**Six-axis robot arm for welding and handling cells**

**Who needs it**
- Machine builders who put an arm into arc-welding cells and machine-tending stations under their own name.
- They want long reach at low payload, and an arm that goes into fixtures.

**Load and motion**
- Payload 6 kg, its centre up to 100 mm ahead of the tool face and 50 mm off its axis.
- Reach 1,644 mm, from the base's turning axis to the wrist centre.
- Travel at least: base ±150°, forearm roll ±160°, wrist bend ±120°, tool face ±300°.
- Speed at least: three main axes 115°/s, roll and bend 240°/s, tool face 350°/s.
- Repeatability ±0.1 mm.

**Size and mass**
- At most 160 kg; lifted by one crane hook.
- Foot with its sockets within 520 × 300 mm.
- No wider than 180 mm over the last 500 mm before the tool face.

**Interfaces**
- Tool face to ISO 9409-1-40-4-M6.
- Four M16 floor anchors.
- Cabinet: three-phase 200 V for six drives, 3.4 kW in all, and 24 V.
- Cabinet cables: MIL-DTL-5015, shell 36 for power, shell 28 for signals.
- A tool hose of up to 30 mm runs along the arm.

**Environment and safety**
- Welding shop: spatter, dust, occasional splashes.
- ISO 10218-1. Every axis holds its pose when power fails.
- If the controls fail, the three main axes are still stopped at the end of travel.

**Service**
- Axis positions survive power-off, and the exchange of anything that keeps them.
- All cables can be replaced with the arm on its anchors.

**Volume and maker**
- 400 a year.
- The maker has CNC turning and milling, grinding, gear cutting, sheet-metal work, welding and painting. Its suppliers cover castings, forgings, extrusions, mouldings, heat treatment, plating and electronics.

## Design

**What full stretch asks of each axis**

I set the shoulder 160 mm ahead of the base axis, make the lower arm 600 mm long, and put the wrist 870 mm ahead of the elbow and 155 mm above it. That gives 160 + 600 + √(870² + 155²) = 1,644 mm.

Stretched out, the payload alone loads the shoulder with 6 × 9.81 × 1.59 = 94 N·m at the flange. With the links I estimate 385 N·m there, or 391 with the load's centre 100 mm further out, and about 150 N·m at the elbow. At the wrist the load's centre lies √(210² + 50²) = 216 mm from the bend axis. That is 13 N·m, or 14 with the wrist's own weight, for bend and for roll. The tool face needs 6 × 9.81 × 0.05 = 3 N·m.

Stretched inertia about the base is about 59 kg·m². At 140°/s that is 176 J, and the base's spinning rotor and gears bring an estimated 30 more. A stop must absorb both, besides the push of a motor still driving.

**Drives within 3.4 kW**

One 1.5 kW servo, two of 750 W, one of 200 W and two of 100 W add up to the cabinet's 3.4 kW. Each has a spring-applied brake, so the arm holds when power fails.

At the base, 2.39 N·m × 165 × 0.8 gives about 315 N·m. The shoulder and elbow are limited by their reducers to 412 and 245 N·m, the roll axis to 39 and the tool face to 7. The bend axis has 20 N·m.

The three main axes get cycloidal reducers. A precision planetary box with 3 arcminutes of play would let the wrist centre move 1.4 mm about the base. The wrist axes get strain-wave units, which are light for their ratio.

**A way for the cables up the middle**

A motor on the base axis would be simplest, but it blocks the only place where cables twist instead of sweeping round. So the base reducer is hollow, and its motor stands 95 mm to the side. A 25-tooth pinion drives a 127-tooth gear, and the reducer adds 32.54:1. The gears' 0.125 mm of play shrinks through the reducer to 0.08 mm at the wrist centre.

A tube of 50 mm bore keeps the cables off the gears. About 1 m of harness takes ±170°.

**One lower arm, on one side**

A forked lower arm would support the shoulder from both sides, but its second leg would have to pass outside the 166 mm long shoulder motor. I use one leg and let the reducers' angular-contact bearings carry it.

When the base accelerates, the upright arm twists. I therefore make it a closed box, about 93 × 50 mm at the waist with 7 mm walls. Split open, the same section would be about fifty times softer in torsion. At the base's peak of 940 N·m the walls see 940,000 / (2 × 3,700 × 7) = 18 MPa of shear. The hubs and openings see more, an estimated 155 MPa still to be measured. It reverses with each swing, so it must be set against the iron's fatigue strength, and the metal there thickened if need be.

The elbow motor sits at the elbow. A linkage from the shoulder would save 2.9 × 9.81 × 0.6 = 17 N·m, but adds joints and restricts travel.

**Wrist motors inside 180 mm**

Concentric shafts from the elbow would keep the wrist motors back, but fill the forearm with shafts, gears and bearings. I put both motors in the fork behind the wrist. Each is 100 mm long and lies across a fork 124 mm wide, so they stand one behind the other, 310 and 243 mm from the wrist. A toothed belt runs down each side. With covers the width is 158 mm.

One belt drives the bend reducer. The other turns a cross shaft and a mitre pair into the tool-face reducer. Bending the wrist therefore also turns the tool face, which the controller must cancel.

**Keeping the forearm's weight off its reducer**

With full load and the forearm limited to 20 rad/s², I estimate 400 N·m of tilt at the roll axis. Its reducer's bearing takes 258. So a fixed neck is bolted to the elbow, and a 55 mm hollow shaft inside it turns the fork. A ball bearing in the neck's mouth, 267 mm ahead of the reducer's, carries about 400 / 0.267 = 1,500 N.

**Iron behind, aluminium ahead**

The shoulder has an estimated 21 N·m to spare, and each kilogram at the wrist centre takes 14.6. Two more would use it up. Elbow, neck, fork and wrist housing are therefore A356. Base, turret and lower arm are ductile iron, for stiffness.

At 400 a year sand casting suits these cored shapes. It asks for draft and 2 to 3 mm of machining stock. The lower arm, 741 mm long, exceeds our machining centre. It is roughed on the gantry, and its reducer faces and pilots are jig-ground.

Shafts, rings and the stainless tool flange are turned. Flat covers, plates and brackets are laser-cut. The hood over the turret's cable opening is moulded, since it is a thin, rounded shell.

**Stopping a runaway axis**

Fixed rubber on both sides of a base stop would eat into its travel. Instead a 20 mm dog on the turret meets a lever that swings between two polyurethane blocks. It gives about 30 mm at an estimated 15 kN. The dog then sees 15,000 × 12.5 / 781 = 240 MPa. The blocks take about 15,000 × 0.03 / 2 = 225 J. A motor still driving at 940 N·m adds 940 × 30 / 147 = 192 J to the 206 of the moving arm and drive, which makes 398: too much for them.

Shoulder and elbow have cast lugs that meet polyurethane rings on steel posts. Dog, lever, blocks, posts and rings can each be replaced, and a ring that has taken a full-speed hit should be.

**Cables, positions and dirt**

Beyond the turret the harness loops past shoulder and elbow, opposite the lower arm. Through the forearm, ±180° falls on only 420 mm, about 430° a metre. Jacketed cable won't last there, so the cores run loose and greased in a braided sleeve.

A lithium cell keeps the encoders' turn counts. A supercapacitor on its board is meant to hold them for 20 minutes while the cell is changed.

Lip seals and O-rings hold the grease. Gaskets close the connector panel, the battery lid and the fork's covers. The elbow's cover and hatch close on milled faces, and bare ones would let splashes through to the roll motor's plugs. Both therefore need a bed of liquid gasket, to be renewed after each opening. It must also fill the hatch's two slots for the roll belt's tension, once the belt is tight. Water that still enters the base drains through its floor and its side wall.

**Order of building**

The base reducer goes into the turret, and the turret on to the base. The shoulder drive and lower arm follow, then the elbow with its drives. The wrist is built in the fork, where shims set the mitre gears, and the forearm goes on before the last covers and panels. Slotted motor plates tension the wrist belts. The harness is drawn out through the base's rear box.

**Check against the brief**

- **Payload:** not shown yet. The shoulder holds 391 of 412 N·m, too close for an estimate, so the links must be weighed. Long work at full stretch will shorten that reducer's life, which must be worked out for the buyers' cycles. If either falls short, the 159 mm reducer must give way to a larger one.
- **Reach:** met, 1,644 mm.
- **Travel:** met, at ±170°, ±180°, ±135° and ±360°.
- **Speed:** 130 to 140°/s, 270°/s and 400°/s by ratio. The motors then turn at up to 3,860 rpm, above their 3,000 rpm rating; to be tested.
- **Repeatability:** to be tested.
- **Mass:** 130 to 140 kg by estimate, under 160; to be weighed.
- **Lifting:** an M12 eyebolt to DIN 580 carries 340 kg and fits the elbow's lug. The hanging angle is to be tested.
- **Foot:** met, 457 × 270 mm with sockets.
- **Forearm width:** met, 158 mm.
- **Interfaces:** tool face, anchors, supply and sockets met. The hose strap leaves 37 mm over the lower arm, for 30; elbow and forearm have no hold for the hose yet.
- **ISO 10218-1:** to be assessed together with the cabinet.
- **Power failure:** a brake on every axis; holding to be tested.
- **End stops:** present on all three main axes, but not met at the base, whose blocks take 225 of the 398 J when the motor still drives. The shoulder's and elbow's are still to be worked out, and all three to be tested at full speed.
- **Spatter, dust and splashes:** the elbow's cover and hatch still lack their liquid gasket; with it, the whole arm is to be tested.
- **Position memory:** to be tested for the cell's exchange. Not met for an encoder cable's, which cuts the encoder off from the cell, or a motor's, which takes the encoder with it. Pin holes and marks give the zero again; the buyers must say if that will do. If not, the encoders must change to a type that needs no cell, and each axis needs a second one at its output to keep the position while a motor is changed.
- **Cable exchange:** provided for; to be tried on the first arm. The forearm's twisting cores are the likeliest to wear.

**To do next**

The model that follows doesn't have these changes yet. They must be made before release.

Resize the base's stop, from blocks to dog, for 398 J plus the motor's work over any added stroke, which may cost some travel beyond ±150°. Work out the shoulder's and elbow's stops likewise. Add the elbow's liquid gasket to the building order, and holds for the hose on elbow and forearm.

design.py (build123d, millimetres) builds the pieces and their assembly, and ends with product, the parts list, where each made piece names the folder of its shop programs. Its other words: bodies: what moves as one, the first standing still; joins: how the copies of a body hold; joints: a tree, each at 0 in the pose drawn; stops: copies that meet at the end of a range; couples: gears, screws, belts and cables; cables: drawn only; order: each copy with the way it comes from, and how far; show: about six seconds of the product at work; stands: false if it is held, hung or bolted down; mounted: what a wall, door or bench holds; in_place: wound, tied or threaded where it sits; yearly: how many are made in a year; spec: the ratings, loads, sizes and flows of such a product; drives: what moves each axis; tools: tool points with their payload; unit: two parts of one bought reducer or screw. Part 1 of 5:

FILE: design.py
"""Six-axis industrial robot arm: 6 kg payload, 1,644 mm reach."""

import functools
import math
from bisect import bisect
from itertools import accumulate
from typing import NamedTuple

from build123d import *


# ---------------------------------------------------------------- axes
SHOULDER_X, SHOULDER_Z = 160, 380  # J2 from the foot of J1
LOWER_ARM = 600  # J2 to J3
ELBOW_RISE = 155  # J3 to the J4 axis
FOREARM = 870  # J3 to J5, along the J4 axis
FLANGE_X = 110  # J5 to the flange's face
LEAN, BEND = 2, 12

# ---------------------------------------------------------------- shop sizes
STOCK, DRAFT, BLEND = 3, 1.2, 3  # on castings
PLAY, GRIP, LIGHT_GRIP = 0.04, 0.02, 0.01  # off a spigot; off a bearing's seat; off a small bearing's
LEAD_IN = 0.5
PITCH = {3: 0.5, 4: 0.7, 5: 0.8, 6: 1, 8: 1.25, 10: 1.5, 12: 1.75}
CLEARANCE = {3: 3.4, 4: 4.5, 5: 5.5, 6: 6.6, 8: 9, 10: 11, 12: 13}
COUNTERBORE = {3: 6, 4: 8, 5: 10, 6: 11, 8: 14, 10: 18}
WASHERS = {4: (4.3, 9, 0.8), 5: (5.3, 10, 1)}  # ISO 7089: bore, outside, thickness
SEALING_RINGS = {6: (6.2, 10, 1), 8: (8.2, 12, 1)}  # DIN 7603 A, copper
GASKET, GASKET_SEATED = 1, 0.8
KEYS = {6: (2, 1), 8: (3, 1.4), 14: (5, 2.3), 16: (5, 2.3), 19: (6, 2.8), 38: (6, 1.6)}  # DIN 6885: width, depth in the hub; shafts of 8 have the servos' key of 3, the hollow shaft a low one
KEY_TOP_PLAY = 0.2
CORD, CORD_GROOVE = 1.5, (2, 1.2)  # O-ring; its groove's width and depth
PORT_D, PORT_RING = 8, 10  # a grease way through a reducer's carrier, and the O-ring round it
MARK_D, MARK_DEEP = 2, 0.6  # the drilled dots that face each other across a wrist axis at its zero


# ---------------------------------------------------------------- bought drives
# Motors and reducers have the envelopes and bolt circles of their size classes, not those of one supplier
class Motor(NamedTuple):
    frame: float
    pilot: float
    circle: float
    screw: int
    screws: int
    flange: float
    body: float
    cap: float
    shaft: float
    reach: float
    plug: tuple  # length, width, height
    grams: int


MOTOR_1500 = Motor(100, 95, 115, 8, 4, 10, 135, 31, 19, 45, (24, 14, 11), 5600)
MOTOR_750 = Motor(80, 70, 90, 6, 4, 8, 108, 28, 16, 35, (24, 14, 11), 2900)
MOTOR_200 = Motor(60, 50, 70, 4, 4, 6, 77, 20, 14, 30, (16, 11, 7), 1250)
MOTOR_100 = Motor(40, 30, 46, 4, 2, 5, 80, 20, 8, 25, (16, 11, 7), 620)
PILOT_HIGH, SOCKET_HIGH = 3, 2
ENCODER_PLUG, ENCODER_NOSE = (16, 11, 7), 8.5  # its nose is round


class Reducer(NamedTuple):
    """Depths count back from the output face."""
    output: float
    body: float
    flange: float
    nose: float  # where the case begins
    flange_from: float
    flange_to: float
    length: float
    bore: float
    circle: float  # of the case screws
    screws: int
    screw: int


J1_UNIT = Reducer(150, 182, 222, 8, 34, 52, 64, 72, 204, 8, 10)  # hollow cycloidal, size 50C
J2_UNIT = Reducer(118, 132, 159, 12, 12, 28, 62, 32, 146, 12, 6)  # cycloidal, size 42N
J3_UNIT = Reducer(94, 110, 133, 12, 12, 28, 62, 28, 122, 12, 5)  # cycloidal, size 25N
J4_UNIT = Reducer(85, 60, 110, 21, 21, 37, 47, 38, 102, 16, 4)  # hollow strain wave, size 25
J5_UNIT = Reducer(38, 63, 79, 3, 22, 29, 33, 8, 71, 8, 3)  # strain wave, size 17
J6_UNIT = Reducer(31, 56, 73, 3, 22, 29, 33, 8, 65, 8, 3)  # strain wave, size 14
WRIST_UNIT_TAIL, WRIST_UNIT_SHAFT, WRIST_UNIT_PILOT = 38, 47, 11
J5_OUTPUT_CIRCLE, J6_OUTPUT_CIRCLE = 23, 17
RATIO = {"J1": 32.54, "J2": 164, "J3": 149, "J4": 50, "J5": 80, "J6": 50}
BEARINGS = {"688": (8, 16, 5), "6901": (12, 24, 6), "6810": (50, 65, 7), "6811": (55, 72, 9), "6813": (65, 85, 10)}  # bore, outside, width
SEALS = {"J1": (65, 80, 7), "J1 lower": (72, 85, 7), "J1 tube": (56, 68, 4), "J1 rim": (230, 244, 6), "J4": (55, 72, 7), "Cross shaft": (8, 16, 4),
         "J6": (32, 42, 4)}  # slim lip seals: shaft, bore, width
SEAL_TIGHT = 0.2  # of a seal's rubber skin across; of its lip and of a grommet a side


# ---------------------------------------------------------------- stops and harness
class Post(NamedTuple):
    """A stop's steel post, which stands in a bored seat and is drawn down by a screw. At J2 and J3 its polyurethane ring meets the flat face of a cast lug."""
    across: float
    sunk: float
    long: float  # under its lip
    seat: float  # of its screw's head
    ring: float
    boss_r: float


POST, J2_POST = Post(20, 10, 16, 9, 34, 16), Post(25, 16, 28, 18, 50, 22)
POST_LIP, STOP_SCREW, BUFFER_TIGHT = (2, 1.5), 8, 0.4  # the lip's width and height
# At J1 a bolted dog meets the nose of a lever, which swings on a post between two polyurethane blocks and gives 30
LEVER_X, LEVER_HALF, LEVER_NOSE, LEVER_THICK, LEVER_PLAY = -255, 20, 14, 15, 0.3
LEVER = [(114, 5 - LEVER_NOSE, 5), (114, LEVER_NOSE - 5, 5), (96, LEVER_NOSE + 10, -10), (80, LEVER_HALF - 10, 10), (0, 0, LEVER_HALF), (80, 10 - LEVER_HALF, 10), (96, -LEVER_NOSE - 10, -10)]
BLOCK_X, BLOCK, BLOCK_PLATE, BLOCK_HOLES, BLOCK_TIGHT = -205, (60, 18, 45), 5, 36, 0.5  # long, high, deep with its steel plate
DOG_R, DOG_D, DOG_LOW, DOG_MOUTH, DOG_TOP, DOG_SCREW_Z = 147, 20, 125, 144, 174, 162
CABLE_D = {"J1": (7, 5), "J2": (7, 5), "J3": (7, 5), "J4": (5, 5), "J5": (5, 5), "J6": (5, 5)}  # power, encoder
CABLE_PITCH, PACKED_PITCH = 7.2, 6.1  # in clamps and grommets; in J1's sleeve. The cables lie in even rows where real ones nest
ALL_AXES, EARTH_D, EARTH_SPOT = "123456", 3, (-1.5 * CABLE_PITCH, 1.5 * CABLE_PITCH)  # the earth wire takes a corner of the bundle
INSERT, INSERT_LONG, INSERT_SEATED, INSERT_TIGHT = 38, 28, 34, 0.6  # a clamp's square rubber insert; its height when screwed down; off each cable's hole
CLAMP_SHEET, CLAMP_WIDE, CLAMP_HOLES = 2, 20, 60
GROMMET = (32, 40, 44, 3, 6)  # mouth, hole, lip, lip's thickness, web that grips the cables
NECK_BUSH_X, NECK_BUSH_LONG = 506, 9  # in the fork's root
CLIP_THICK, CLIP_REACH, CLIP_HIGH, CLIP_WIDE = 3, 13, 11, 12  # the clip of the J3 motor's cables
SLEEVE_D, J1_SLEEVE_D, J4_SLEEVE_D = 30, 28, 16  # the guards round the loops at J2 and J3, and through J1 and J4

# Outlines are circles (u, v, radius) in anticlockwise order, joined by tangents; a negative radius is a hollow corner.
# ---------------------------------------------------------------- base
FOOT_HIGH, BOX_HIGH, DRUM_HIGH = 18, 122, 130
FOOT = [(125, -126, 8), (125, 126, 8), (-294, 126, 8), (-294, -126, 8)]
FOOT_PADS, FOOT_PAD_LONG = [(10, -131, 0), (-170, -131, 0), (130, -35, 90)], 30  # on the foot's edges, for the stops that it is pushed against: x, y, angle
BASE_WALLS = [(0, 0, 132.5), (-86, 123.5, 8), (-108, 102, -14), (-222, 102, -14), (-244, 123.5, 8), (-292, 123.5, 8),
              (-292, -123.5, 8), (-244, -123.5, 8), (-222, -102, -14), (-108, -102, -14), (-86, -123.5, 8)]
WELL_R, DECK_LOW, DECK_HIGH = 117.5, 29, 46
UNDERSIDE = [(0, 0, 110), (-116, 123, -47), (-262, 58, 14), (-262, -58, 14), (-116, -123, -47)]
FIXTURE_HOLES = (96, (0, 125, 235))  # radius and angles; the casting is bolted down through them to be milled, and they are then plugged
WELL_DRAINS, DRAIN_D = [(-20, 50.5), (20, 50.5)], 8  # through the far wall to the outside
FLOOR_DRAINS, FLOOR_GUTTER = [(-255, 0), (-170, -50), (70, 0)], (14, 3)  # the cable room drains through its floor plate, and by a gutter under the foot's rear
TUNNEL_WIDE, TUNNEL_HIGH = 40, 38.5  # the harness's way under the deck, between two groups of screws
BOX_ROOM = [(-146, -62, 14), (-146, 62, 14), (-232, 86, -10), (-258, 107, 12), (-274, 107, 12), (-274, -107, 12), (-258, -107, 12), (-232, -86, -10)]
ANCHORS = [(111, 111), (111, -111), (-165, 111), (-165, -111)]  # for M16
BASE_DOWELS = [(-205, 112), (-205, -112)]  # 12 H7
FLOOR_RECESS, FLOOR_LEDGE, FLOOR_SHEET = 4.5, 12, 2
PANEL_X, PANEL_Z, PANEL_SIZE, PANEL_SHEET = -296, 64, (224, 100), 4
PANEL_WINDOW = (190, 70)
SOCKETS = {"Power": (66, 63.5, 4, 49.2, 53, 57.2, 4), "Signal": (0, 52, 3, 39.7, 41, 44.4, 3)}  # MIL-DTL-5015 shells 36 and 28: y, flange, its thickness, hole spacing, panel hole, thread, screw
BOARD_Y, BOARD_SIZE, BOARD_HOLES, BOARD_POST, BOARD_THICK = -62, (52, 64), (44, 56), 10, 1.6
LID_SIZE, LID_SHEET, LID_HOLES, LID_WINDOW = (64, 88), 2.5, (40, 78), (56, 68)  # the battery board comes out on this lid
HOLDER_X, HOLDER_PEGS = -8, (6, 23.25, 2.64)  # the cell holder on the board; its pegs' offsets and holes
EARTH_AT, LUG_THICK, LUG_REACH, LUG_BARREL = (29, 36), 0.8, 8, 7  # ring terminal and lock washer
CLAMP_X, CLAMP_Y, CLAMP_Z, SHELF_WIDE, SHELF_SHEET = -214, 36, 92, 76, 4  # the base's clamp hangs under a shelf of the connector panel
COIL_X, COIL_R, RISE_R, RISE_X, TUNNEL_Z = -200, (46, 40), 40, 7, 21  # the harness makes a turn in the box, runs through the tunnel and rises into J1
J1_STOP_Z, J1_STOP_BOSS, J1_STOP_PAD, J1_LUG_Y, J1_LUG_TOP = 123, 23, (138, 90), 81, 140
J1_PORT, J1_PORT_Z, J1_ZERO_Z, ZERO_PIN = (62, 60), 38, 110, 6  # grease outlet: radius and angle, height; the zero pin's hole

# ---------------------------------------------------------------- turret and J1 gears
DISC_R, DISC_LOW, DISC_HIGH, SKIRT_R, TRAY_LOW = 127, 133, 162, 117, 143
TURRET_WALL = 11
COLUMN = [(150, -150, 122, -113, 16, (5, 2.2)), (172, -146, 136, -97, 16, (5, 2.4)), (198, -130, 158, -85, 16, (5, 2.7)),
          (225, -86, 177, -71, 16, (5, 3)), (255, -26, 192, -55, 16, (5, 3.6)), (290, 38, 208, -50, 15, (5, 4.5)),
          (330, 82, 224, -48, 10, (5, 5)), (372, 100, 226, -46, 4, (5, 5))]  # z, x from and to, y from and to, fullness
STOP_TAB, STOP_TAB_HALF = [(159, 145, 4), (156, 205, 7), (127, 205, 7), (124, 145, 4)], 16
WINDOW = [(56, 172.3, 10), (56, 204, 10), (-18, 186, 10), (-18, 172.3, 10)]  # the harness leaves the column by it
HOOD, HOOD_WALL, HOOD_EARS, HOOD_EAR_Z = [(0, 0, 39.5), (72, -32.5, 7), (72, 55, 7), (9, 55, 7)], 4, [(34, 70), (66, 70)], 168  # it covers the window and the cable tube
HOOD_DRAFT, FOAM, FOAM_SEATED = 0.6, 6, 4.3  # the foam lies under the hood's rim
TURRET_LUG = [(193, 230, 6), (164, 226, 11)]
J2_LUGS, J2_LUG_Y = [(215, 233, 86, 120), (286, 304.5, 86, 120)], -55  # they meet the J2 stop: angles and radii from and to
BUTTRESS_X, BUTTRESS = 92, [(10, 156, 6), (68, 156, 6), (10, 292, 6)]
TURRET_CLAMP, TURRET_EARTH, TURRET_PAD_Y = (35, 240), (-8, 212), 21
TURRET_PADS = [[(0, 234, 6), (70, 234, 6), (70, 247, 6), (0, 247, 6)], [(-9, 212, 6), (2, 212, 6)]]  # for the clamp and for the earth lug
HOUSING_R, JOINT_SEAT_Y, J2_MOTOR_Y = 82, -52, 8
J1_FLOAT = 0.12  # the J1 reducer finds its place by the centre gear's bearing
CHAMBER_TOP, J1_SEAL_Z, THROAT, J1_MOTOR_Z, J1_MOTOR_ANGLE = 136, 154, 63, 156, 131
MODULE, PINION_TEETH, WHEEL_TEETH, BACKLASH = 1.25, 25, 127, 0.125
PINION_POCKET = 35  # it passes the pinion's tips, and leaves a wall to the rim seal's track
WHEEL_Z, WHEEL_WIDE, SLEEVE_FLANGE, SLEEVE_TOP = 117, 14, 100, 119
TUBE_OUT, TUBE_IN, TUBE_TOP, TUBE_FLANGE, TUBE_SEAT = 56, 50, 166, (84, 3), 40
COVER_X, COVER_Z, COVER_TILT = -138, 219, 9  # the centre of its round end, on its top
COVER_R, COVER_FRONT, COVER_LOW, COVER_SHEET = 129.5, 122, 144, 2
COVER_NOTCH, COVER_SCREWS = (6, -100, 116), [(-118, 152.5), (-40, 152.5)]  # x from, y from and to
TRAY_HALF = COVER_R - COVER_SHEET - 0.2
TRAY = [(-124, 0, TRAY_HALF), (-26, 8 - TRAY_HALF, 8), (-26, TRAY_HALF - 8, 8)]
TRAY_DRAINS = [(-140, -70), (-140, 70), (-200, 0)]  # the casting is bolted down through them to be milled

# ---------------------------------------------------------------- lower arm: z along it, from J2
ARM_OUTER_Y, ARM_INNER_Y, ARM_WALL, ARM_EDGE = -108, -58, 7, 10
ARM_SIDE = [(0, 0, 77), (60, 172, -90), (172, 400, -200), (37, 505, -37), (0, LOWER_ARM, 64), (-19, 597, 54), (28, 425, 150), (-25, 75, 100), (-40, -18, 46)]
ARM_POCKETS, ARM_POCKET_Y = [[(-88, 80, 23), (-22, 88, 8), (-62, 93, 23)], [(-64, 512, 23), (-38, 516, 22), (-64, 548, 8)]], -91  # their floors keep the section closed
ARM_CORE = (128, 480)  # the hollow's ends
ARM_POCKET_HOLES = [(-72, 87), (-63, 515)]  # the casting is bolted down through them, beside its hubs, to be milled
J3_LUG, J3_LUG_Y = (207, 268.5, 71, 100), -55  # it meets the J3 stops: angles and radii from and to
ARM_BACK_Y, ARM_BOLT_Y, HUB_RELIEF, BOSS_RELIEF = -77, -94, 86, 72
ARM_CABLE_HOLES = [(-80, 182), (-72, 444)]
ARM_TIE_HOLES = [(x, z) for z in (210, 365) for x in (-82, -48)]  # for the ties of a tool's hose
ARM_TIE_PAD, ARM_TIE_PAD_HIGH = (50, 18), 2
ARM_LUG = [(-12, 97, 5), (-24, 92, 9)]
J2_STOP_R, J2_STOP_ANGLE, J2_STOP_Y, ARM_EARTH = 110, 109.5, -57, (-65, 232)
CAP_D, CAP_THICK, BOSS_CAP_D, BOSS_CAP_THICK = 120, 4, 100, 6
BOSS_CAP_POCKET, BOSS_CAP_DEEP = [(0, -14, 6), (-26, -29, 6), (0, -38, 6), (26, -29, 6)], 3
STRAP_X, STRAP_Z, STRAP_Y, STRAP_LONG, STRAP_HOLES = -76, 289, -117, 76, 50
STRAP_HALF, STRAP_SHEET, STRAP_BEND, STRAP_LEG, STRAP_PAD = 44, 2.5, 6, 30, 14

# ---------------------------------------------------------------- elbow: from J3, x along the forearm
ELBOW_SIDE = [(0, 0, 66), (195, 103, 30), (176, 186, 30), (90, 172, 44), (8, 135, -35)]
ELBOW_HALF, ELBOW_EDGE, ELBOW_WALL, ELBOW_DRUM_R, ELBOW_PAD_Y = 50, 22, 8, 69, 62
ELBOW_LUG = [(2, 56, 4), (2, 75, 4), (-40, 75, 4), (-40, 44, 4)]
ELBOW_COVER = [(86, 108, 24), (174, 106, 22), (174, 188, 22), (104, 168, 42)]
ELBOW_COVER_HIGH, ELBOW_COVER_SCREWS = 22, [(189, 167), (189, 135), (120, 91), (69, 135), (130, 203), (180, 92.5)]
HATCH = [(61, 64, 14), (168, 64, 14), (185, 80, 14), (185, 124, 14), (61, 124, 14)]
HATCH_SHEET, HATCH_SCREWS = 4, [(80, 55.5), (160, 55.5), (193.5, 100), (160, 132.5), (80, 132.5), (52.5, 94)]
ELBOW_INLET, J3_MOTOR_Y = (100, 168), 52
J3_STOP_R, J3_STOP_ANGLES = 85, (7, 73)
EYE_AT, EYE_Z, EYE_SCREW, EYE_SEAT = (-24, -8), 76, 12, 32  # for an eyebolt DIN 580 M12, above the centre of mass
ELBOW_KEEL, ELBOW_BUTTON = [(40, -38, 8), (74, -12, 8), (50, 0, 8)], (194, 112, 5)
J4_DRUM_R, BULKHEAD_X, J4_SEAT_X, J4_DRUM_X = 61, 188, 200, 228
BULKHEAD_TAPPED = 8  # the J4 case's holes end blind in the bulkhead
J4_MOTOR_X, J4_BELT_X, J4_TUBE, J4_BORE = 152, 176.5, (27.5, 23, 166), 29  # the belt passes in front of the motor's shaft

# ---------------------------------------------------------------- neck and fork: from above J3, on the J4 axis
# The neck is fast to the elbow. A shaft in it turns the fork, whose flange runs in a ball bearing in the neck's mouth
NECK_FROM, NECK_TO, NECK_R, NECK_BORE, NECK_SPIGOT, FORK_SPIGOT, SPIGOT_LONG = 252, 502, 39, 62, 88, 70, 3
NECK_REAR, NECK_FRONT, NECK_CIRCLE = (60, 12), (56, 11), 100  # the neck's flange and the fork's: radius, thickness
NECK_MOUTH_D, NECK_END, J4_BEARING_X = 87, 490, 472
J4_SHAFT_D, J4_SHAFT_BORE, J4_SHAFT_FROM, J4_SHAFT_TO, J4_SHAFT_CIRCLE = 55, 35, 247, 470, 45
J4_PILOT, J4_WAY, J4_COLLAR, J4_OUTPUT_CIRCLE, RING_WEB = 36, 26, 3, 70, 17  # the shaft's pilots, the cables' way in them, the cable tube's collar
FORK_SIDE = [(540, 10, 24), (625, -114, -120), (FOREARM, 0, 47), (640, -230, 300), (552, 36, 36)]
FORK_BELLY = [(528, -34, 22), (656, 26, 22), (545, 25, 22)]
FORK_ROOM = [(535, -26, 12), (652, 21.5, 10), (652, 53, 10), (552, 36, 29)]
FORK_GAP, FORK_GAP_X, BELLY_HALF, FORK_FLOOR, FORK_SEAT, FORK_HALF, FORK_RIM = 40, 670, 47, 50, 48, 62, 7
CHEEK_GAP, CHEEK_HUB_R = 42.5, 49  # outside their hubs the cheeks stand back from the nose cap's swing
SIDE_COVER_HIGH, COVER_THICK = 16, 4
SIDE_COVER_SCREWS = [(540, -7), (597, 64), (720, 55), (822, 45), (822, -29.5), (740, -10)]
BELLY_PLATE, BELLY_OPENING, BELLY_SHEET = (116, 86), (84, 56), 2
WRIST_MOTOR_Z, PLATE_SHEET, PLATE_SLOTS, BELT_Y = 39, 5, 28, 65
BELT_ROOM, RIM_RELIEF, RIM_RELIEF_AT = 3, (90, 14, 6), 225  # the far cheek's rim is milled back from the J5 belt: the gap; long, wide, corner; its middle from J5

# ---------------------------------------------------------------- belts: HTD 5M
BELT_PITCH, BELT_WIDE, BELT_BACK, BELT_LINE = 5, 9, 1.6, 0.57
BELT_LONG = {"J4": 270, "J5": 710, "J6": 575}
PULLEY_WIDE, PULLEY_FLANGE, GROOVE_WIDE, GROOVE_DEEP = 10, 2.5, 3.2, 2.1
PULLEYS = {"wrist": (18, 8), "J4 motor": (22, 14), "J4": (36, 38)}  # teeth, bore

# ---------------------------------------------------------------- wrist: from the wrist centre, x toward the flange
WRIST_R, WRIST_HALF, NOSE_R, NOSE_X, WRIST_BORE = 37, 38, 38, 54, 32
NOSE_CAP_D, NOSE_CAP_X, NOSE_END_X = 78, 83, 92
MITRE_TEETH, MITRE_MODULE, MITRE_BACK, MITRE_BORE, MITRE_HUB, MITRE_SCREW_Z = 20, 1, 20, 6, 16, 16  # stock gears
MITRE_SHIM, GEAR_KEY_LONG, PULLEY_KEY_LONG = (6, 12, 0.2), 6, 8  # DIN 988, picked to set the mesh
CROSS_BEARINGS, J6_BEARING_X, J6_SHOULDER_D, END_FLOAT = (26, 48), 22, 22, 0.04
TRUNNION_FROM, TRUNNION_RING_Z, TRUNNION_RING = 21, 33, 29.5  # its inner end; the middle and the bore of its O-ring
RETAINER_D, RETAINER_SHEET, RETAINER_CIRCLE = 33, 2, 24  # it shuts the cross shaft's outer bearing in, against the mitres' thrust
WRIST_PORT_Y = 8  # the mitres' room holds 15 cm3 of grease, which goes in over the mesh and comes out below
TOOL_D, TOOL_CIRCLE, TOOL_RECESS, TOOL_RECESS_DEEP, TOOL_SCREW, TOOL_THICK = 50, 40, 25, 6, 6, 12  # ISO 9409-1-40-4-M6
TOOL_FLOOR_X = FLANGE_X - TOOL_RECESS_DEEP - 4.5  # the recess goes deeper by the heads of the flange's own screws


# ================================================================ ways to draw
class Side(NamedTuple):
    """Where a tool or a screw comes from. Places on it are (u, v) in its plane, at a level along its axis."""
    plane: Plane
    axis: Vector
    sign: int

    @property
    def out(self):
        return self.axis * self.sign

    def point(self, u, v, level):
        return self.plane.from_local_coords((u, v, 0)) + self.axis * level

    def at(self, u, v, level, turn=0):
        return Plane(self.point(u, v, level), x_dir=self.plane.x_dir, z_dir=self.out).location * Rot(0, 0, turn)


TOP, BOTTOM = (Side(Plane.XY, Vector(0, 0, 1), s) for s in (1, -1))
FAR, NEAR = (Side(Plane.XZ, Vector(0, 1, 0), s) for s in (1, -1))
FRONT, REAR = (Side(Plane.YZ, Vector(1, 0, 0), s) for s in (1, -1))
CENTRE = [(0, 0)]


def slanted(plane):
    return Side(plane, plane.z_dir, 1)


def polar(r, angle, u=0, v=0):
    return u + r * math.cos(math.radians(angle)), v + r * math.sin(math.radians(angle))


def ring(circle, count, u=0, v=0, first=None):
    first = 180 / count if first is None else first
    return [polar(circle / 2, first + 360 * k / count, u, v) for k in range(count)]


def groups(circle, first, angles, u=0, v=0):
    """Three groups of screws, one for each post of a reducer's carrier."""
    return [polar(circle / 2, first + 120 * k + a, u, v) for k in range(3) for a in angles]


def corners(long, wide, u=0, v=0):
    return [(u + a * long / 2, v + b * wide / 2) for a, b in ((1, -1), (1, 1), (-1, 1), (-1, -1))]


def rounded(long, wide, r, u=0, v=0):
    return [(*c, r) for c in corners(long - 2 * r, wide - 2 * r, u, v)]


def placed(circles, u, v, angle):
    return [(*polar(math.hypot(a, b), math.degrees(math.atan2(b, a)) + angle, u, v), r) for a, b, r in circles]


def sector(first, last, inner, outer, u=0, v=0, r=3):
    """A lug round an axis, its two end faces radial."""
    at = lambda radius, angle, way: polar(radius, angle + way * math.degrees(math.asin(r / radius)), u, v)
    bulge = [(*polar(outer - r, (first + last) / 2, u, v), r)]
    return [(*at(inner + r, first, 1), r), (*at(outer - r, first, 1), r), *bulge, (*at(outer - r, last, -1), r), (*at(inner + r, last, -1), r)]


def tangents(circles, inset=0):
    """The straight runs of an outline, each as its two ends."""
    rounds = [(Vector(u, v), r - inset) for u, v, r in circles]
    runs = []
    for (a, ra), (b, rb) in zip(rounds, rounds[1:] + rounds[:1]):
        turn = math.atan2((b - a).Y, (b - a).X) - math.acos((ra - rb) / (b - a).length)
        normal = Vector(math.cos(turn), math.sin(turn))
        runs.append((a + normal * ra, b + normal * rb))
    return runs


def outline(circles, inset=0):
    if len(circles) == 1:
        u, v, r = circles[0]
        return Face(Wire.make_circle(r - inset, Plane((u, v, 0))))
    runs, edges = tangents(circles, inset), []
    for (a, b), (c, _) in zip(runs, runs[1:] + runs[:1]):
        edges += [Edge.make_line(a, b), Edge.make_tangent_arc(b, b - a, c)]
    return Face(Wire(edges))


def pad(circles, side, start, end, edge=0, inset=0, draft=DRAFT):
    """An outline drawn out from one level to another with draft, its far edge rounded."""
    face, high = outline(circles, inset), Vector(0, 0, abs(end - start))
    solid = Solid.extrude_taper(face, high, draft) if draft else Solid.extrude(face, high)
    if edge:
        solid = solid.fillet(edge, solid.faces().sort_by(Axis.Z)[-1].edges())
    if (end - start) * side.axis.dot(side.plane.z_dir) < 0:
        solid = solid.mirror(Plane.XY)
    return solid.moved(Pos(side.axis * start) * side.plane.location)


def slab(circles, side, low, high, parting=0, edge=0, inset=0, draft=DRAFT):
    """A pad to each side of the parting."""
    return pad(circles, side, parting, low, edge, inset, draft).fuse(pad(circles, side, parting, high, edge, inset, draft))


def spun(profile, side=TOP, u=0, v=0):
    """A solid of revolution from (radius, level) or (radius, level, corner radius)."""
    face = Face(Wire.make_polygon([(p[0], 0, p[1] * side.sign) for p in profile]))
    for r, level, corner in (p for p in profile if len(p) == 3):
        face = face.fillet_2d(corner, [face.vertices().sort_by_distance((r, 0, level * side.sign))[0]])
    return Solid.revolve(face, 360, Axis.Z).moved(side.at(u, v, 0))


def rod(d, start, end, side=TOP, u=0, v=0):
    return spun([(0, start), (d / 2, start), (d / 2, end), (0, end)], side, u, v)


def block(x0, x1, y0, y1, z0, z1):
    return Solid.make_box(x1 - x0, y1 - y0, z1 - z0, Plane((x0, y0, z0)))


def roof(low, high, reach=400):
    """All between two levels, with draft to each side of y = 0."""
    fall = 140 * math.tan(math.radians(DRAFT))
    rim = [(0, low), (140, low + fall), (140, high - fall), (0, high), (-140, high - fall), (-140, low + fall)]
    return Solid.extrude(Face(Wire.make_polygon([(-reach, y, z) for y, z in rim])), (2 * reach, 0, 0))


def oval(z, x0, x1, y0, y1, fullness):
    """A level section, widest at y = 0; fullness 2 is an ellipse, 6 nearly square."""
    x, half, edges = (x0 + x1) / 2, (x1 - x0) / 2, []
    for deep, power in zip((y1, y0), fullness):
        lean = 2 * math.tan(math.radians(DRAFT)) * abs(deep)
        turns = [k * math.pi / 400 for k in range(401)]
        rise = [math.sin(t) ** (2 / power) if 0 < k < 400 else 0 for k, t in enumerate(turns)]
        fine = [Vector(x + (half - lean * r) * math.copysign(abs(math.cos(t)) ** (2 / power), math.cos(t)), deep * r, z) for t, r in zip(turns, rise)]
        run = [0, *accumulate((b - a).length for a, b in zip(fine, fine[1:]))]
        spots = [(bisect(run, s := run[-1] * k / 20) - 1, s) for k in range(1, 20)]
        points = [fine[0], *(fine[i] + (fine[i + 1] - fine[i]) * ((s - run[i]) / (run[i + 1] - run[i])) for i, s in spots), fine[-1]]
        ways = [Vector(-lean, way * deep, 0).normalized() * (min(run[-1] / 20, abs(deep))) for way in (1, -1)]
        edges.append(Edge.make_spline(points, ways, parameters=list(range(21)), scale=False))
    return Wire(edges)


def lofted(rows, low, high, wall=0, count=12):
    """A smooth body through rows, between two heights; with a wall, the room inside it."""
    flat = [(*r[:5], *r[5]) for r in rows]
    rates = [[(b - a) / (q[0] - p[0]) for a, b in zip(p, q)] for p, q in zip(flat, flat[1:])]
    slopes = [rates[0], *([2 * p * q / (p + q) if p * q > 0 else 0 for p, q in zip(a, b)] for a, b in zip(rates, rates[1:])), rates[-1]]
    sections = []
    for i in range(count):
        z = low + (high - low) * i / (count - 1)
        k = min(bisect([r[0] for r in flat], z), len(flat) - 1) - 1
        h = flat[k + 1][0] - flat[k][0]
        t = (z - flat[k][0]) / h
        row = [(1 + 2 * t) * (1 - t) ** 2 * a + t * (1 - t) ** 2 * h * p + t * t * (3 - 2 * t) * b + t * t * (t - 1) * h * q
               for a, b, p, q in zip(flat[k], flat[k + 1], slopes[k], slopes[k + 1])]
        thick = [wall * math.hypot(1, p + t * (q - p)) for p, q in zip(slopes[k], slopes[k + 1])]
        sections.append(oval(z, row[1] + thick[1], row[2] - thick[2], row[3] + thick[3], row[4] - thick[4], row[5:]))
    return Solid.make_loft(sections)


# ================================================================ machined features
class Hole(NamedTuple):
    """Drilled from a level; a tapped hole is drawn at its thread's major diameter."""
    side: Side
    level: float
    spots: list
    d: float
    depth: float
    kind: str = "drill"  # or tap, ream
    through: bool = True
    over: float = 0  # metal that stands above the level
    countersink: float = 0
    point: float = 140  # the drill's angle
    beyond: float = 1  # how much deeper the drill goes than a reamer

    @property
    def drill(self):
        return {"drill": self.d, "tap": round(self.d - PITCH.get(self.d, 0) + 0.01, 1), "ream": self.d - 0.2}[self.kind]

    @property
    def drilled(self):
        """How deep the drill's full diameter goes."""
        return self.depth + {"drill": 0, "tap": 2 * PITCH.get(self.d, 0), "ream": self.beyond}[self.kind]

    def solids(self):
        r, core, top = self.d / 2, self.drill / 2, self.over + 0.5
        mouth = [(self.countersink / 2 + top, top), (r, r - self.countersink / 2)] if self.countersink else [(r, top)]
        end = [(r, -self.depth - 0.3), (0, -self.depth - 0.3)] if self.through else [(r, -self.depth), (core, -self.depth), (core, -self.drilled), (0, -self.drilled - core / math.tan(math.radians(self.point / 2)))]
        tool = spun(list(dict.fromkeys([(0, top), *mouth, *end])))
        return [tool.moved(self.side.at(u, v, self.level)) for u, v in self.spots]

    def threads(self):
        return [{"male": False, "d": self.d, "pitch": PITCH[self.d], "from": list(self.side.point(u, v, self.level)),
                 "to": list(self.side.point(u, v, self.level - self.side.sign * self.depth))} for u, v in self.spots if self.kind == "tap"]


class Seat(NamedTuple):
    """A round face or bore, cleared from its floor at the level up through a height."""
    side: Side
    level: float
    spots: list
    d: float
    height: float
    cored: float = 0  # the diameter that is open already
    mouth: float = 0  # height of a fitting bore's lead-in
    in_line: bool = False  # it is finished from the other side, with the seat that faces it

    @property
    def fit(self):
        return bool(self.mouth)

    def solids(self):
        r = self.d / 2
        wall = [(r, self.mouth - LEAD_IN), (r + LEAD_IN, self.mouth), (r + LEAD_IN, self.height)] if self.mouth else [(r, self.height)]
        tool = spun(list(dict.fromkeys([(0, 0), (r, 0), *wall, (0, self.height)])))
        return [tool.moved(self.side.at(u, v, self.level)) for u, v in self.spots]


class Spigot(NamedTuple):
    """A round outside, cut from its chamfered end at the level down through a height."""
    side: Side
    level: float
    spots: list
    d: float
    height: float
    cast: float  # the diameter that it has before

    def solids(self):
        r, out = self.d / 2, self.cast / 2 + 1
        tool = spun([(r - 2 * LEAD_IN - 1, 1), (r, -2 * LEAD_IN), (r, -self.height), (out, -self.height), (out, 1)])
        return [tool.moved(self.side.at(u, v, self.level)) for u, v in self.spots]


class Flat(NamedTuple):
    """A face or pocket inside an outline, cleared from the level up through a height."""
    side: Side
    level: float
    circles: list
    height: float
    band: float = 0  # if only a rim of this width has metal

    def solids(self):
        return [pad(self.circles, self.side, self.level, self.level + self.side.sign * self.height, draft=0)]


class Screws(NamedTuple):
    """A set of screws, their heads or washers bearing at the level, and the holes that they need."""
    side: Side
    level: float
    spots: list
    size: int
    length: float
    grip: float
    standard: str = "ISO4762"
    washer: tuple = ()  # under each head: bore, outside, thickness
    gasket: float = 0  # under the piece that they hold

    @property
    def lift(self):
        return self.washer[2] if self.washer else 0

    @property
    def mouth(self):
        """The level of the face that they are tapped in."""
        return self.level - self.side.sign * (self.grip + self.gasket)

    def clear(self, over=0):
        return Hole(self.side, self.level, self.spots, CLEARANCE[self.size], self.grip, over=over, countersink=2.24 * self.size * (self.standard == "ISO10642"))

    def sunk(self, height):
        return Seat(self.side, self.level, self.spots, self.washer[1] + 1 if self.washer else COUNTERBORE[self.size], height)

    def tapped(self, through=0):
        depth = through or math.ceil(self.length - self.lift - self.grip - self.gasket + 1.5 * PITCH[self.size])
        return Hole(self.side, self.mouth, self.spots, self.size, depth, "tap", bool(through))


class Dowel(NamedTuple):
    """A pin across a joint face, half of it on each side; it is pressed into the piece behind the face."""
    side: Side
    level: float
    spot: tuple
    d: int
    length: int

    def hole(self):
        return Hole(self.side, self.level, [self.spot], self.d, self.length / 2 + 0.5, "ream", False)

    def mate(self, thick):
        """The hole through a flange in front of the face."""
        return Hole(self.side._replace(sign=-self.side.sign), self.level, [self.spot], self.d, thick, "ream")

    def place(self):
        return self.side.at(*self.spot, self.level) * Pos(0, 0, -self.length / 2)


class Slot(NamedTuple):
    """A keyseat along z in the +x side of a turned piece, its floor at the level."""
    level: float
    wide: float
    start: float
    end: float
    height: float
    side: Side = FRONT

    def solids(self):
        r = self.wide / 2
        return [pad([(0, self.start + r, r), (0, self.end - r, r)], self.side, self.level, self.level + self.height, draft=0)]


class Groove(NamedTuple):
    """A groove round the outside of a turned piece; d is its floor."""
    d: float
    middle: float
    wide: float
    deep: float

    def solids(self):
        return [spun(corners(self.deep, self.wide, (self.d + self.deep) / 2, self.middle))]


def zero_mark(side, level, spot):
    return Hole(side, level, [spot], MARK_D, MARK_DEEP, through=False, point=118)


def machined(cuts):
    """Takes features off the part that is being built."""
    if cuts:
        add([solid for cut in cuts for solid in cut.solids()], mode=Mode.SUBTRACT)


def blended(shape, radius=BLEND):
    """Adds a shape to the part that is being built, with a fillet where the two meet."""
    add(shape)
    seam = Compound(edges(Select.NEW))
    fillet([edge for edge in edges() if seam.distance_to(edge @ 0.5) < 0.001], radius)


def grown(circles, by):
    return [(u, v, r + by) for u, v, r in circles]


def o_ring_groove(side, level, spots, pilot):
    return Seat(side, level - side.sign * CORD_GROOVE[1], spots, pilot + 2 * CORD_GROOVE[0], CORD_GROOVE[1], cored=pilot)


class Turned(NamedTuple):
    """Steps (diameter, to z) along z from a start, outside and inside; outer edges are chamfered."""
    start: float
    outside: list
    inside: list = ()
    chamfer: float = LEAD_IN

    def steps(self, which):
        ends = [self.start, *(z for _, z in which)]
        return [(d / 2, a, b) for (d, _), a, b in zip(which, ends, ends[1:])]

    def chains(self):
        """The outside's points (r, z) from the start on, and the inside's on the way back."""
        inside = self.steps(self.inside or [(0, self.outside[-1][1])])
        sharp = [p for r, a, b in self.steps(self.outside) for p in ((r, a), (r, b))] + [p for r, a, b in inside[::-1] for p in ((r, b), (r, a))]
        chains = [], []
        for k, (p, q, n) in enumerate(zip(sharp[-1:] + sharp[:-1], sharp, sharp[1:] + sharp[:1])):
            points, before, after = chains[k >= 2 * len(self.outside)], Vector(*p) - Vector(*q), Vector(*n) - Vector(*q)
            if q[0] and after.cross(before).Z > 0:
                c = min(self.chamfer, before.length / 3, after.length / 3)
                points += [(q[0] + w.X * c, q[1] + w.Y * c) for w in (before.normalized(), after.normalized())]
            else:
                points.append(q)
        return chains

    def face(self):
        return Face(Wire.make_polygon([(r, 0, z) for chain in self.chains() for r, z in chain]))


class Folded(NamedTuple):
    """A strip along x, its underside on z = 0: straight lengths, and between them bends, positive upward."""
    thick: float
    radius: float
    wide: float
    straights: list
    angles: list

    def runs(self):
        """Each straight's ends on the underside, and its heading."""
        here, heading, out = Vector(0, 0), 0, []
        for long, angle in zip(self.straights, [*self.angles, 0]):
            end = here + Vector(*polar(long, heading))
            out.append((here, end, heading))
            swing = self.radius + self.thick if angle > 0 else -self.radius
            here = end + Vector(*polar(swing, heading + 90)) - Vector(*polar(swing, heading + angle + 90))
            heading += angle
        return out

    def face(self):
        skins = []
        for lift in (0, self.thick):
            runs = [(a + Vector(*polar(lift, h + 90)), b + Vector(*polar(lift, h + 90))) for a, b, h in self.runs()]
            skins.append(([Edge.make_line(a, b) for a, b in runs] + [Edge.make_tangent_arc(b, b - a, c) for (a, b), (c, _) in zip(runs, runs[1:])], runs[0][0], runs[-1][1]))
        (under, a, b), (upper, c, d) = skins
        return Plane.XZ * Face(Wire([*under, *upper, Edge.make_line(a, c), Edge.make_line(b, d)]))


def gear_face(teeth):
    """Involute teeth of 20 degrees, one of them on +x."""
    pitch = MODULE * teeth / 2
    base, root, tip = pitch * math.cos(math.radians(20)), pitch - 1.25 * MODULE, pitch + MODULE
    involute = lambda r: math.tan(a := math.acos(min(base / r, 1))) - a
    half = lambda r: math.degrees((math.pi * MODULE - BACKLASH) / (4 * pitch) + involute(pitch) - involute(r))
    edges = []
    for k in range(teeth):
        middle = 360 * k / teeth
        rise, fall = ([polar(r, middle + s * half(r)) for r in (root, pitch, tip)] for s in (-1, 1))
        edges += [Edge.make_three_point_arc(*rise), Edge.make_line(rise[2], fall[2]), Edge.make_three_point_arc(*fall[::-1]),
                  Edge.make_line(fall[0], polar(root, middle + 360 / teeth - half(root)))]
    return Face(Wire(edges))


def pulley_radius(kind):
    return PULLEYS[kind][0] * BELT_PITCH / (2 * math.pi) - BELT_LINE


def belt_centres(long, first, second):
    big, small = (pulley_radius(k) + BELT_LINE for k in (first, second))
    straight = long - math.pi * (big + small)
    return (straight + math.sqrt(straight ** 2 - 8 * (big - small) ** 2)) / 4


# ================================================================ where the links and drives lie
FLOOR = Location()
LOWER = Pos(SHOULDER_X, 0, SHOULDER_Z) * Rot(0, -LEAN, 0)
ELBOW = LOWER * Pos(0, 0, LOWER_ARM)
FORE = ELBOW * Pos(0, 0, ELBOW_RISE)
WRIST = FORE * Pos(FOREARM, 0, 0) * Rot(0, BEND, 0)
COVER = Pos(COVER_X, 0, COVER_Z) * Rot(0, -COVER_TILT, 0)

J2, J3, J4, J5 = (SHOULDER_X, SHOULDER_Z), (0, LOWER_ARM), (0, ELBOW_RISE), (FOREARM, 0)
J1_MOTOR = polar(MODULE * (PINION_TEETH + WHEEL_TEETH) / 2, J1_MOTOR_ANGLE)
J4_MOTOR = (0, ELBOW_RISE - belt_centres(BELT_LONG["J4"], "J4", "J4 motor"))
J5_MOTOR, J6_MOTOR = ((FOREARM - math.sqrt(belt_centres(BELT_LONG[j], "wrist", "wrist") ** 2 - WRIST_MOTOR_Z ** 2), WRIST_MOTOR_Z) for j in ("J5", "J6"))
SKIRT_Z = DECK_HIGH + J1_UNIT.flange_to
OUTPUT_Y = JOINT_SEAT_Y - J2_UNIT.flange_to
J4_OUTPUT_X = J4_SEAT_X + J4_UNIT.flange_to
J5_OUTPUT_Y = FORK_SEAT - J5_UNIT.flange_from
J6_OUTPUT_X = NOSE_X + J6_UNIT.flange_to
TRUNNION_END = CROSS_BEARINGS[1] + BEARINGS["688"][2]
ADAPTER_WEB_X, BRACKET_FOOT_X = J4_OUTPUT_X + 6, J4_MOTOR_X - 24
RING_X, J4_RECESS = J4_OUTPUT_X - J4_UNIT.flange_from, SPIGOT_LONG + J4_COLLAR
J4_SHAFT_PIN, *J4_SHAFT_SPOTS = ring(J4_SHAFT_CIRCLE, 12, first=90)
BLOCK_Y, PIVOT_SUNK = LEVER_HALF + BLOCK[2] - BLOCK_TIGHT, POST.sunk + POST.long - LEVER_THICK - LEVER_PLAY
HOOD_TOP = TURRET_CLAMP[1] - INSERT_LONG / 2
PANEL_IN = PANEL_X - GASKET_SEATED
PANEL_OUT = PANEL_IN - PANEL_SHEET
J1_OUTLET = slanted(Plane((0, 0, 0), x_dir=(*polar(1, J1_PORT[1] + 90), 0), z_dir=(*polar(1, J1_PORT[1]), 0)))
LID_X = PANEL_OUT - GASKET_SEATED - LID_SHEET
J2_STOP, J3_STOPS = polar(J2_STOP_R, J2_STOP_ANGLE), [polar(J3_STOP_R, a) for a in J3_STOP_ANGLES]
BELLY_SLOPE = (Vector(FORK_BELLY[1][0], 0, FORK_BELLY[1][1]) - Vector(FORK_BELLY[0][0], 0, FORK_BELLY[0][1])).normalized()
BELLY = slanted(Plane(((FORK_BELLY[0][0] + FORK_BELLY[1][0]) / 2, 0, (FORK_BELLY[0][1] + FORK_BELLY[1][1]) / 2), x_dir=BELLY_SLOPE,
                      z_dir=(BELLY_SLOPE.Z, 0, -BELLY_SLOPE.X)).offset(FORK_BELLY[0][2] - STOCK))


def motor_spots(motor, u=0, v=0):
    return ring(motor.circle, motor.screws, u, v, first=45)


def case_spots(unit, u=0, v=0):
    return ring(unit.circle, unit.screws, u, v)


def motor_screws(motor, side, face, centre, length):
    return Screws(side, face + side.sign * motor.flange, motor_spots(motor, *centre), motor.screw, length, motor.flange)


def case_screws(unit, side, seat, centre, length):
    grip = unit.flange_to - unit.flange_from
    return Screws(side, seat + side.sign * grip, case_spots(unit, *centre), unit.screw, length, grip)


def either_side(name, level, spots, *rest, **words):
    return {f"Near {name}": Screws(NEAR, -level, spots(-1), *rest, **words), f"Far {name}": Screws(FAR, level, spots(1), *rest, **words)}


def stop_screws(post, side, face, spots, length):
    return Screws(side, face + side.sign * post.seat, spots, STOP_SCREW, length, post.seat + post.sunk)


def draw_bolt(motor, face, centre, size, length):
    """It passes through a reducer's input gear into the motor's shaft, and draws the gear on to the shaft's shoulder."""
    grip = length - 2 * size
    return Screws(NEAR, face - motor.reach - grip, [centre], size, length, grip)


def grease_plugs(side, face, spots, size):
    return Screws(side, face, spots, size, 10, 0, washer=SEALING_RINGS[size])


def earth_screw(side, face, spot, length):
    return Screws(side, face + side.sign * 2 * LUG_THICK, [spot], 4, length, 2 * LUG_THICK)


def socket_screws(name, length):
    y, _, thick, spacing, _, _, screw = SOCKETS[name]
    return Screws(REAR, PANEL_OUT - thick, corners(spacing, spacing, y, PANEL_Z), screw, length, thick)


def drum_radius(z):
    return BASE_WALLS[0][2] - (z + STOCK) * math.tan(math.radians(DRAFT))


def wrist_motor(sign):
    return J5_MOTOR if sign > 0 else J6_MOTOR


# Cap screws are class 12.9. All but the grease plugs and earth screws go in with thread locker, which also seals their holes.
SCREWS = {
    "Floor screw": Screws(BOTTOM, FLOOR_RECESS - FLOOR_SHEET, [(116, 0), (0, 116), (0, -116), (-130, 82), (-130, -82), (-250, 78.5), (-250, -78.5)], 4, 10, FLOOR_SHEET, "ISO7380"),
    "Panel screw": Screws(REAR, PANEL_OUT, [(y, PANEL_Z + z) for y in (-100, 0, 100) for z in (-43, 43)], 5, 12, PANEL_SHEET, gasket=GASKET_SEATED),
    "Power socket screw": socket_screws("Power", 8),
    "Socket screw": socket_screws("Signal", 6),
    "Lid screw": Screws(REAR, LID_X, corners(*LID_HOLES, BOARD_Y, PANEL_Z), 4, 8, LID_SHEET, "ISO7380", WASHERS[4], gasket=GASKET_SEATED),
    "Earth screw": earth_screw(FRONT, PANEL_IN, EARTH_AT, 6),
    "Turret earth screw": earth_screw(FAR, TURRET_PAD_Y, TURRET_EARTH, 8),
    "Arm earth screw": earth_screw(FAR, ARM_INNER_Y - 1, ARM_EARTH, 8),
    "J1 stop screw": stop_screws(POST, TOP, J1_STOP_Z - PIVOT_SUNK + POST.sunk, [(LEVER_X, 0)], 30),
    **either_side("buffer screw", J1_LUG_Y - 1, lambda s: ring(BLOCK_HOLES, 2, BLOCK_X, J1_STOP_Z + BLOCK[1] / 2, first=0), 5, 20, J1_LUG_Y - 1 - BLOCK_Y, "ISO10642"),
    "Dog screw": Screws(FAR, STOP_TAB_HALF, [(DOG_R, DOG_SCREW_Z)], 5, 20, STOP_TAB_HALF - DOG_D / 2, "ISO10642"),
    "Well plug": Screws(TOP, DECK_HIGH, [polar(FIXTURE_HOLES[0], a) for a in FIXTURE_HOLES[1]], 8, 8, 0, "ISO4026"),  # sealed by thread tape
    "Hood screw": Screws(TOP, HOOD_EAR_Z, HOOD_EARS, 4, 20, HOOD_EAR_Z - DISC_HIGH + 1.4, washer=WASHERS[4]),
    "J2 stop screw": stop_screws(J2_POST, FAR, J2_STOP_Y, [J2_STOP], 45),
    "J3 stop screw": stop_screws(POST, NEAR, JOINT_SEAT_Y, J3_STOPS, 35),
    "Turret clamp screw": Screws(FAR, TURRET_PAD_Y + CLAMP_SHEET, ring(CLAMP_HOLES, 2, *TURRET_CLAMP, first=0), 4, 10, CLAMP_SHEET),
    "Board screw": Screws(FRONT, LID_X + BOARD_POST + BOARD_THICK, corners(*BOARD_HOLES, BOARD_Y, PANEL_Z), 3, 6, BOARD_THICK),
    "Clamp screw": Screws(BOTTOM, CLAMP_Z - CLAMP_SHEET, ring(CLAMP_HOLES, 2, CLAMP_X, CLAMP_Y), 4, 8, CLAMP_SHEET, washer=WASHERS[4]),
    "J1 tube screw": Screws(BOTTOM, TUBE_SEAT - TUBE_FLANGE[1], ring(72, 3, first=0), 4, 8, TUBE_FLANGE[1]),
    "J1 output screw": Screws(BOTTOM, DECK_LOW, groups(118, 0, (-22, 0, 22)), 10, 35, DECK_HIGH - DECK_LOW),
    "J1 case screw": case_screws(J1_UNIT, BOTTOM, SKIRT_Z, (0, 0), 35),
    "J1 wheel screw": Screws(TOP, SLEEVE_TOP + 6, ring(86, 6), 5, 12, 6),

    "J1 motor screw": motor_screws(MOTOR_750, TOP, J1_MOTOR_Z, J1_MOTOR, 20),
    "J1 pinion screw": Screws(BOTTOM, WHEEL_Z - 5, [J1_MOTOR], 5, 16, 9, "ISO10642"),
    "J1 grease plug": grease_plugs(TOP, DISC_HIGH - 3, [polar(76, 80)], 8),
    "J1 outlet plug": Screws(J1_OUTLET, drum_radius(J1_PORT_Z), [(0, J1_PORT_Z)], 8, 8, 0, "ISO4026"),  # sealed by thread tape
    "Dress plug": Screws(TOP, DISC_HIGH - 2, [polar(112, -58)], 8, 10, 0, "ISO7380"),  # closes the hole for a hose's bracket
    "Eye plug": Screws(TOP, EYE_Z, [EYE_AT], EYE_SCREW, 12, 0, "ISO4026"),
    **either_side("cover screw", COVER_R, lambda s: COVER_SCREWS, 4, 10, COVER_SHEET, "ISO7380"),
    "J2 case screw": case_screws(J2_UNIT, NEAR, JOINT_SEAT_Y, J2, 30),
    "J2 motor screw": motor_screws(MOTOR_1500, FAR, J2_MOTOR_Y, J2, 22),
    "J2 gear screw": draw_bolt(MOTOR_1500, J2_MOTOR_Y, J2, 6, 35),
    "J2 grease plug": grease_plugs(FAR, J2_MOTOR_Y, [polar(59.5, 90, *J2)], 8),
    "J2 outlet plug": grease_plugs(NEAR, ARM_BOLT_Y, CENTRE, 8),
    "J2 output screw": Screws(NEAR, ARM_BOLT_Y, groups(90, 30, (-25, 0, 25)), 8, 30, OUTPUT_Y - ARM_BOLT_Y),
    "Shoulder cap screw": Screws(NEAR, ARM_OUTER_Y, ring(90, 3, first=90), 4, 12, CAP_THICK, "ISO10642"),
    **{f"{name} strap screw": Screws(side, STRAP_X + side.sign * (STRAP_HALF + STRAP_SHEET), [(STRAP_Y, STRAP_Z + s * STRAP_HOLES / 2) for s in (-1, 1)], 5, 10, STRAP_SHEET, "ISO7380")
       for name, side in (("Front", FRONT), ("Rear", REAR))},
    "J3 output screw": Screws(NEAR, ARM_BOLT_Y, groups(68, 30, (-28, 0, 28), *J3), 8, 30, OUTPUT_Y - ARM_BOLT_Y),
    "Boss cap screw": Screws(NEAR, ARM_OUTER_Y + CAP_THICK - BOSS_CAP_THICK, ring(76, 3, *J3, first=90), 4, 12, BOSS_CAP_THICK, "ISO10642"),
    "J3 case screw": case_screws(J3_UNIT, NEAR, JOINT_SEAT_Y, (0, 0), 25),
    "J3 motor screw": motor_screws(MOTOR_750, FAR, J3_MOTOR_Y, (0, 0), 20),
    "J3 gear screw": draw_bolt(MOTOR_750, J3_MOTOR_Y, (0, 0), 5, 80),
    "J3 grease plug": grease_plugs(FAR, J3_MOTOR_Y, [(0, 47.5)], 6),
    "J3 outlet plug": grease_plugs(NEAR, ARM_BOLT_Y, [J3], 8),
    "Elbow cover screw": Screws(NEAR, -ELBOW_PAD_Y - 5, ELBOW_COVER_SCREWS, 4, 12, 5),
    "Hatch screw": Screws(FAR, ELBOW_PAD_Y + HATCH_SHEET, HATCH_SCREWS[1:], 4, 12, HATCH_SHEET),
    "Clip screw": Screws(FAR, ELBOW_PAD_Y + HATCH_SHEET + CLIP_THICK, HATCH_SCREWS[:1], 4, 16, HATCH_SHEET + CLIP_THICK),
    "Bracket screw": Screws(FAR, ELBOW_PAD_Y + HATCH_SHEET, [(BRACKET_FOOT_X, J4_MOTOR[1] + z) for z in (-17, 17)], 5, 10, HATCH_SHEET, washer=WASHERS[5]),
    "J4 motor screw": motor_screws(MOTOR_200, REAR, J4_MOTOR_X, J4_MOTOR, 10),
    "J4 case screw": Screws(FRONT, RING_X + RING_WEB, case_spots(J4_UNIT, *J4), J4_UNIT.screw, 40, RING_X + RING_WEB - J4_SEAT_X),
    "J4 output screw": Screws(FRONT, ADAPTER_WEB_X, ring(J4_OUTPUT_CIRCLE, 8), 5, 16, ADAPTER_WEB_X - J4_OUTPUT_X),
    "Shaft rear screw": Screws(REAR, J4_SHAFT_FROM - 5.5, J4_SHAFT_SPOTS, 4, 16, 5.5),
    "Shaft front screw": Screws(FRONT, J4_SHAFT_TO + 30, J4_SHAFT_SPOTS, 4, 40, 30),
    "Neck rear screw": Screws(FRONT, NECK_FROM + NECK_REAR[1], ring(NECK_CIRCLE, 8, *J4), 6, 25, NECK_REAR[1]),
    "Neck front screw": Screws(REAR, NECK_TO - NECK_FRONT[1], ring(NECK_CIRCLE, 8), 5, 20, NECK_FRONT[1]),
    "Belly screw": Screws(BELLY, GASKET_SEATED + BELLY_SHEET, corners(100, 66), 4, 10, BELLY_SHEET, "ISO7380", gasket=GASKET_SEATED),
    **either_side("belt cover screw", FORK_HALF + GASKET_SEATED + 5, lambda s: SIDE_COVER_SCREWS, 4, 12, 5, gasket=GASKET_SEATED),
    **either_side("plate screw", FORK_SEAT + PLATE_SHEET, lambda s: [(wrist_motor(s)[0] + x, WRIST_MOTOR_Z) for x in (-PLATE_SLOTS, PLATE_SLOTS)], 4, 12, PLATE_SHEET, washer=WASHERS[4]),
    "J5 motor screw": motor_screws(MOTOR_100, NEAR, FORK_SEAT, J5_MOTOR, 10),
    "J6 motor screw": motor_screws(MOTOR_100, FAR, -FORK_SEAT, J6_MOTOR, 10)._replace(spots=ring(MOTOR_100.circle, 2, *J6_MOTOR, first=135)),
    "J5 case screw": case_screws(J5_UNIT, FAR, FORK_SEAT, J5, 14),
    "J5 output screw": Screws(NEAR, J5_OUTPUT_Y - 7, ring(J5_OUTPUT_CIRCLE, 6), 4, 14, 7),
    "Trunnion screw": Screws(NEAR, -FORK_FLOOR - 3, ring(40, 6), 3, 22, FORK_FLOOR + 3 - WRIST_HALF),
    "Retainer screw": Screws(NEAR, -TRUNNION_END - RETAINER_SHEET, ring(RETAINER_CIRCLE, 3, first=0), 3, 8, RETAINER_SHEET),
    **{f"Wrist {name} plug": Screws(side, side.sign * (WRIST_R - 0.5), [(0, -side.sign * WRIST_PORT_Y)], 6, 6, 0, "ISO4026")
       for name, side in (("grease", TOP), ("outlet", BOTTOM))},  # sealed by thread tape
    "J6 case screw": Screws(FRONT, NOSE_X + 23, case_spots(J6_UNIT), 3, 30, 23),
    "J6 output screw": Screws(FRONT, TOOL_FLOOR_X, ring(J6_OUTPUT_CIRCLE, 6), 4, 25, TOOL_FLOOR_X - J6_OUTPUT_X),
}

# Each bolt ring is clocked by a dowel. Those of the J2 and J3 cases leave the outer half of their holes to the zero pin, which passes the lower arm
DOWELS = {
    "J1 output dowel": Dowel(TOP, DECK_HIGH, polar(59, 300), 8, 16),
    "J1 case dowel": Dowel(BOTTOM, SKIRT_Z, polar(J1_UNIT.circle / 2, 0), 8, 16),
    "J2 case dowel": Dowel(NEAR, JOINT_SEAT_Y, polar(J2_UNIT.circle / 2, 90, *J2), ZERO_PIN, 12),
    "J2 output dowel": Dowel(FAR, OUTPUT_Y, polar(30, 90), 8, 16),
    "J3 output dowel": Dowel(FAR, OUTPUT_Y, polar(22, 90, *J3), 8, 16),
    "J3 case dowel": Dowel(NEAR, JOINT_SEAT_Y, polar(J3_UNIT.circle / 2, 270), ZERO_PIN, 12),
    "J4 case dowel": Dowel(FRONT, J4_SEAT_X, polar(J4_UNIT.circle / 2, 270, *J4), 4, 10),
    "Neck ring dowel": Dowel(REAR, RING_X, polar(J4_UNIT.circle / 2, 270, *J4), 4, 10),
    "J4 output dowel": Dowel(REAR, J4_OUTPUT_X, polar(J4_OUTPUT_CIRCLE / 2, 90), 4, 10),
    "Shaft rear dowel": Dowel(REAR, J4_SHAFT_FROM, J4_SHAFT_PIN, 4, 10),
    "Shaft front dowel": Dowel(FRONT, J4_SHAFT_TO, J4_SHAFT_PIN, 4, 10),
    "Neck rear dowel": Dowel(FRONT, NECK_FROM, polar(NECK_CIRCLE / 2, 90, *J4), 5, 12),
    "Neck front dowel": Dowel(REAR, NECK_TO, polar(NECK_CIRCLE / 2, 90), 5, 12),
    "J5 case dowel": Dowel(FAR, FORK_SEAT, polar(J5_UNIT.circle / 2, 180, *J5), 3, 8),
    "J5 output dowel": Dowel(FAR, J5_OUTPUT_Y, polar(15, 180), 3, 6),
    "J6 case dowel": Dowel(FRONT, NOSE_X, polar(J6_UNIT.circle / 2, 90), 3, 8),
    "J6 output dowel": Dowel(REAR, J6_OUTPUT_X, polar(12.5, 0), 3, 6),
}
DOWELLED = {  # each body's frame, and the piece that holds each of its dowels
    "base": (FLOOR, {"J1 output dowel": "Base"}),
    "turret": (FLOOR, {"J1 case dowel": "Turret", "J2 case dowel": "Turret"}),
    "lower arm": (LOWER, {"J2 output dowel": "Lower arm", "J3 output dowel": "Lower arm"}),
    "elbow": (ELBOW, {"J3 case dowel": "Elbow housing", "J4 case dowel": "Elbow housing", "Neck ring dowel": "Neck ring", "Neck rear dowel": "Neck ring"}),
    "forearm": (FORE, {"J4 output dowel": "J4 adapter", "Shaft rear dowel": "J4 shaft", "Shaft front dowel": "J4 shaft", "Neck front dowel": "Fork", "J5 case dowel": "Fork"}),
    "wrist": (WRIST, {"J5 output dowel": "Wrist housing", "J6 case dowel": "Wrist housing"}),
    "flange": (WRIST, {"J6 output dowel": "Tool flange"}),
}
DOWEL_FRAME = {name: frame for frame, holders in DOWELLED.values() for name in holders}


def stop_seats(joint, post):
    s = SCREWS[f"{joint} stop screw"]
    return [Seat(s.side, s.mouth + s.side.sign * post.sunk, s.spots, post.ring + 2, 5), Seat(s.side, s.mouth, s.spots, post.across, post.sunk, mouth=post.sunk), s.tapped()]


def port_groove(side, level, spots):
    return Seat(side, level - side.sign * CORD_GROOVE[1], spots, PORT_RING + 2 * CORD, CORD_GROOVE[1])
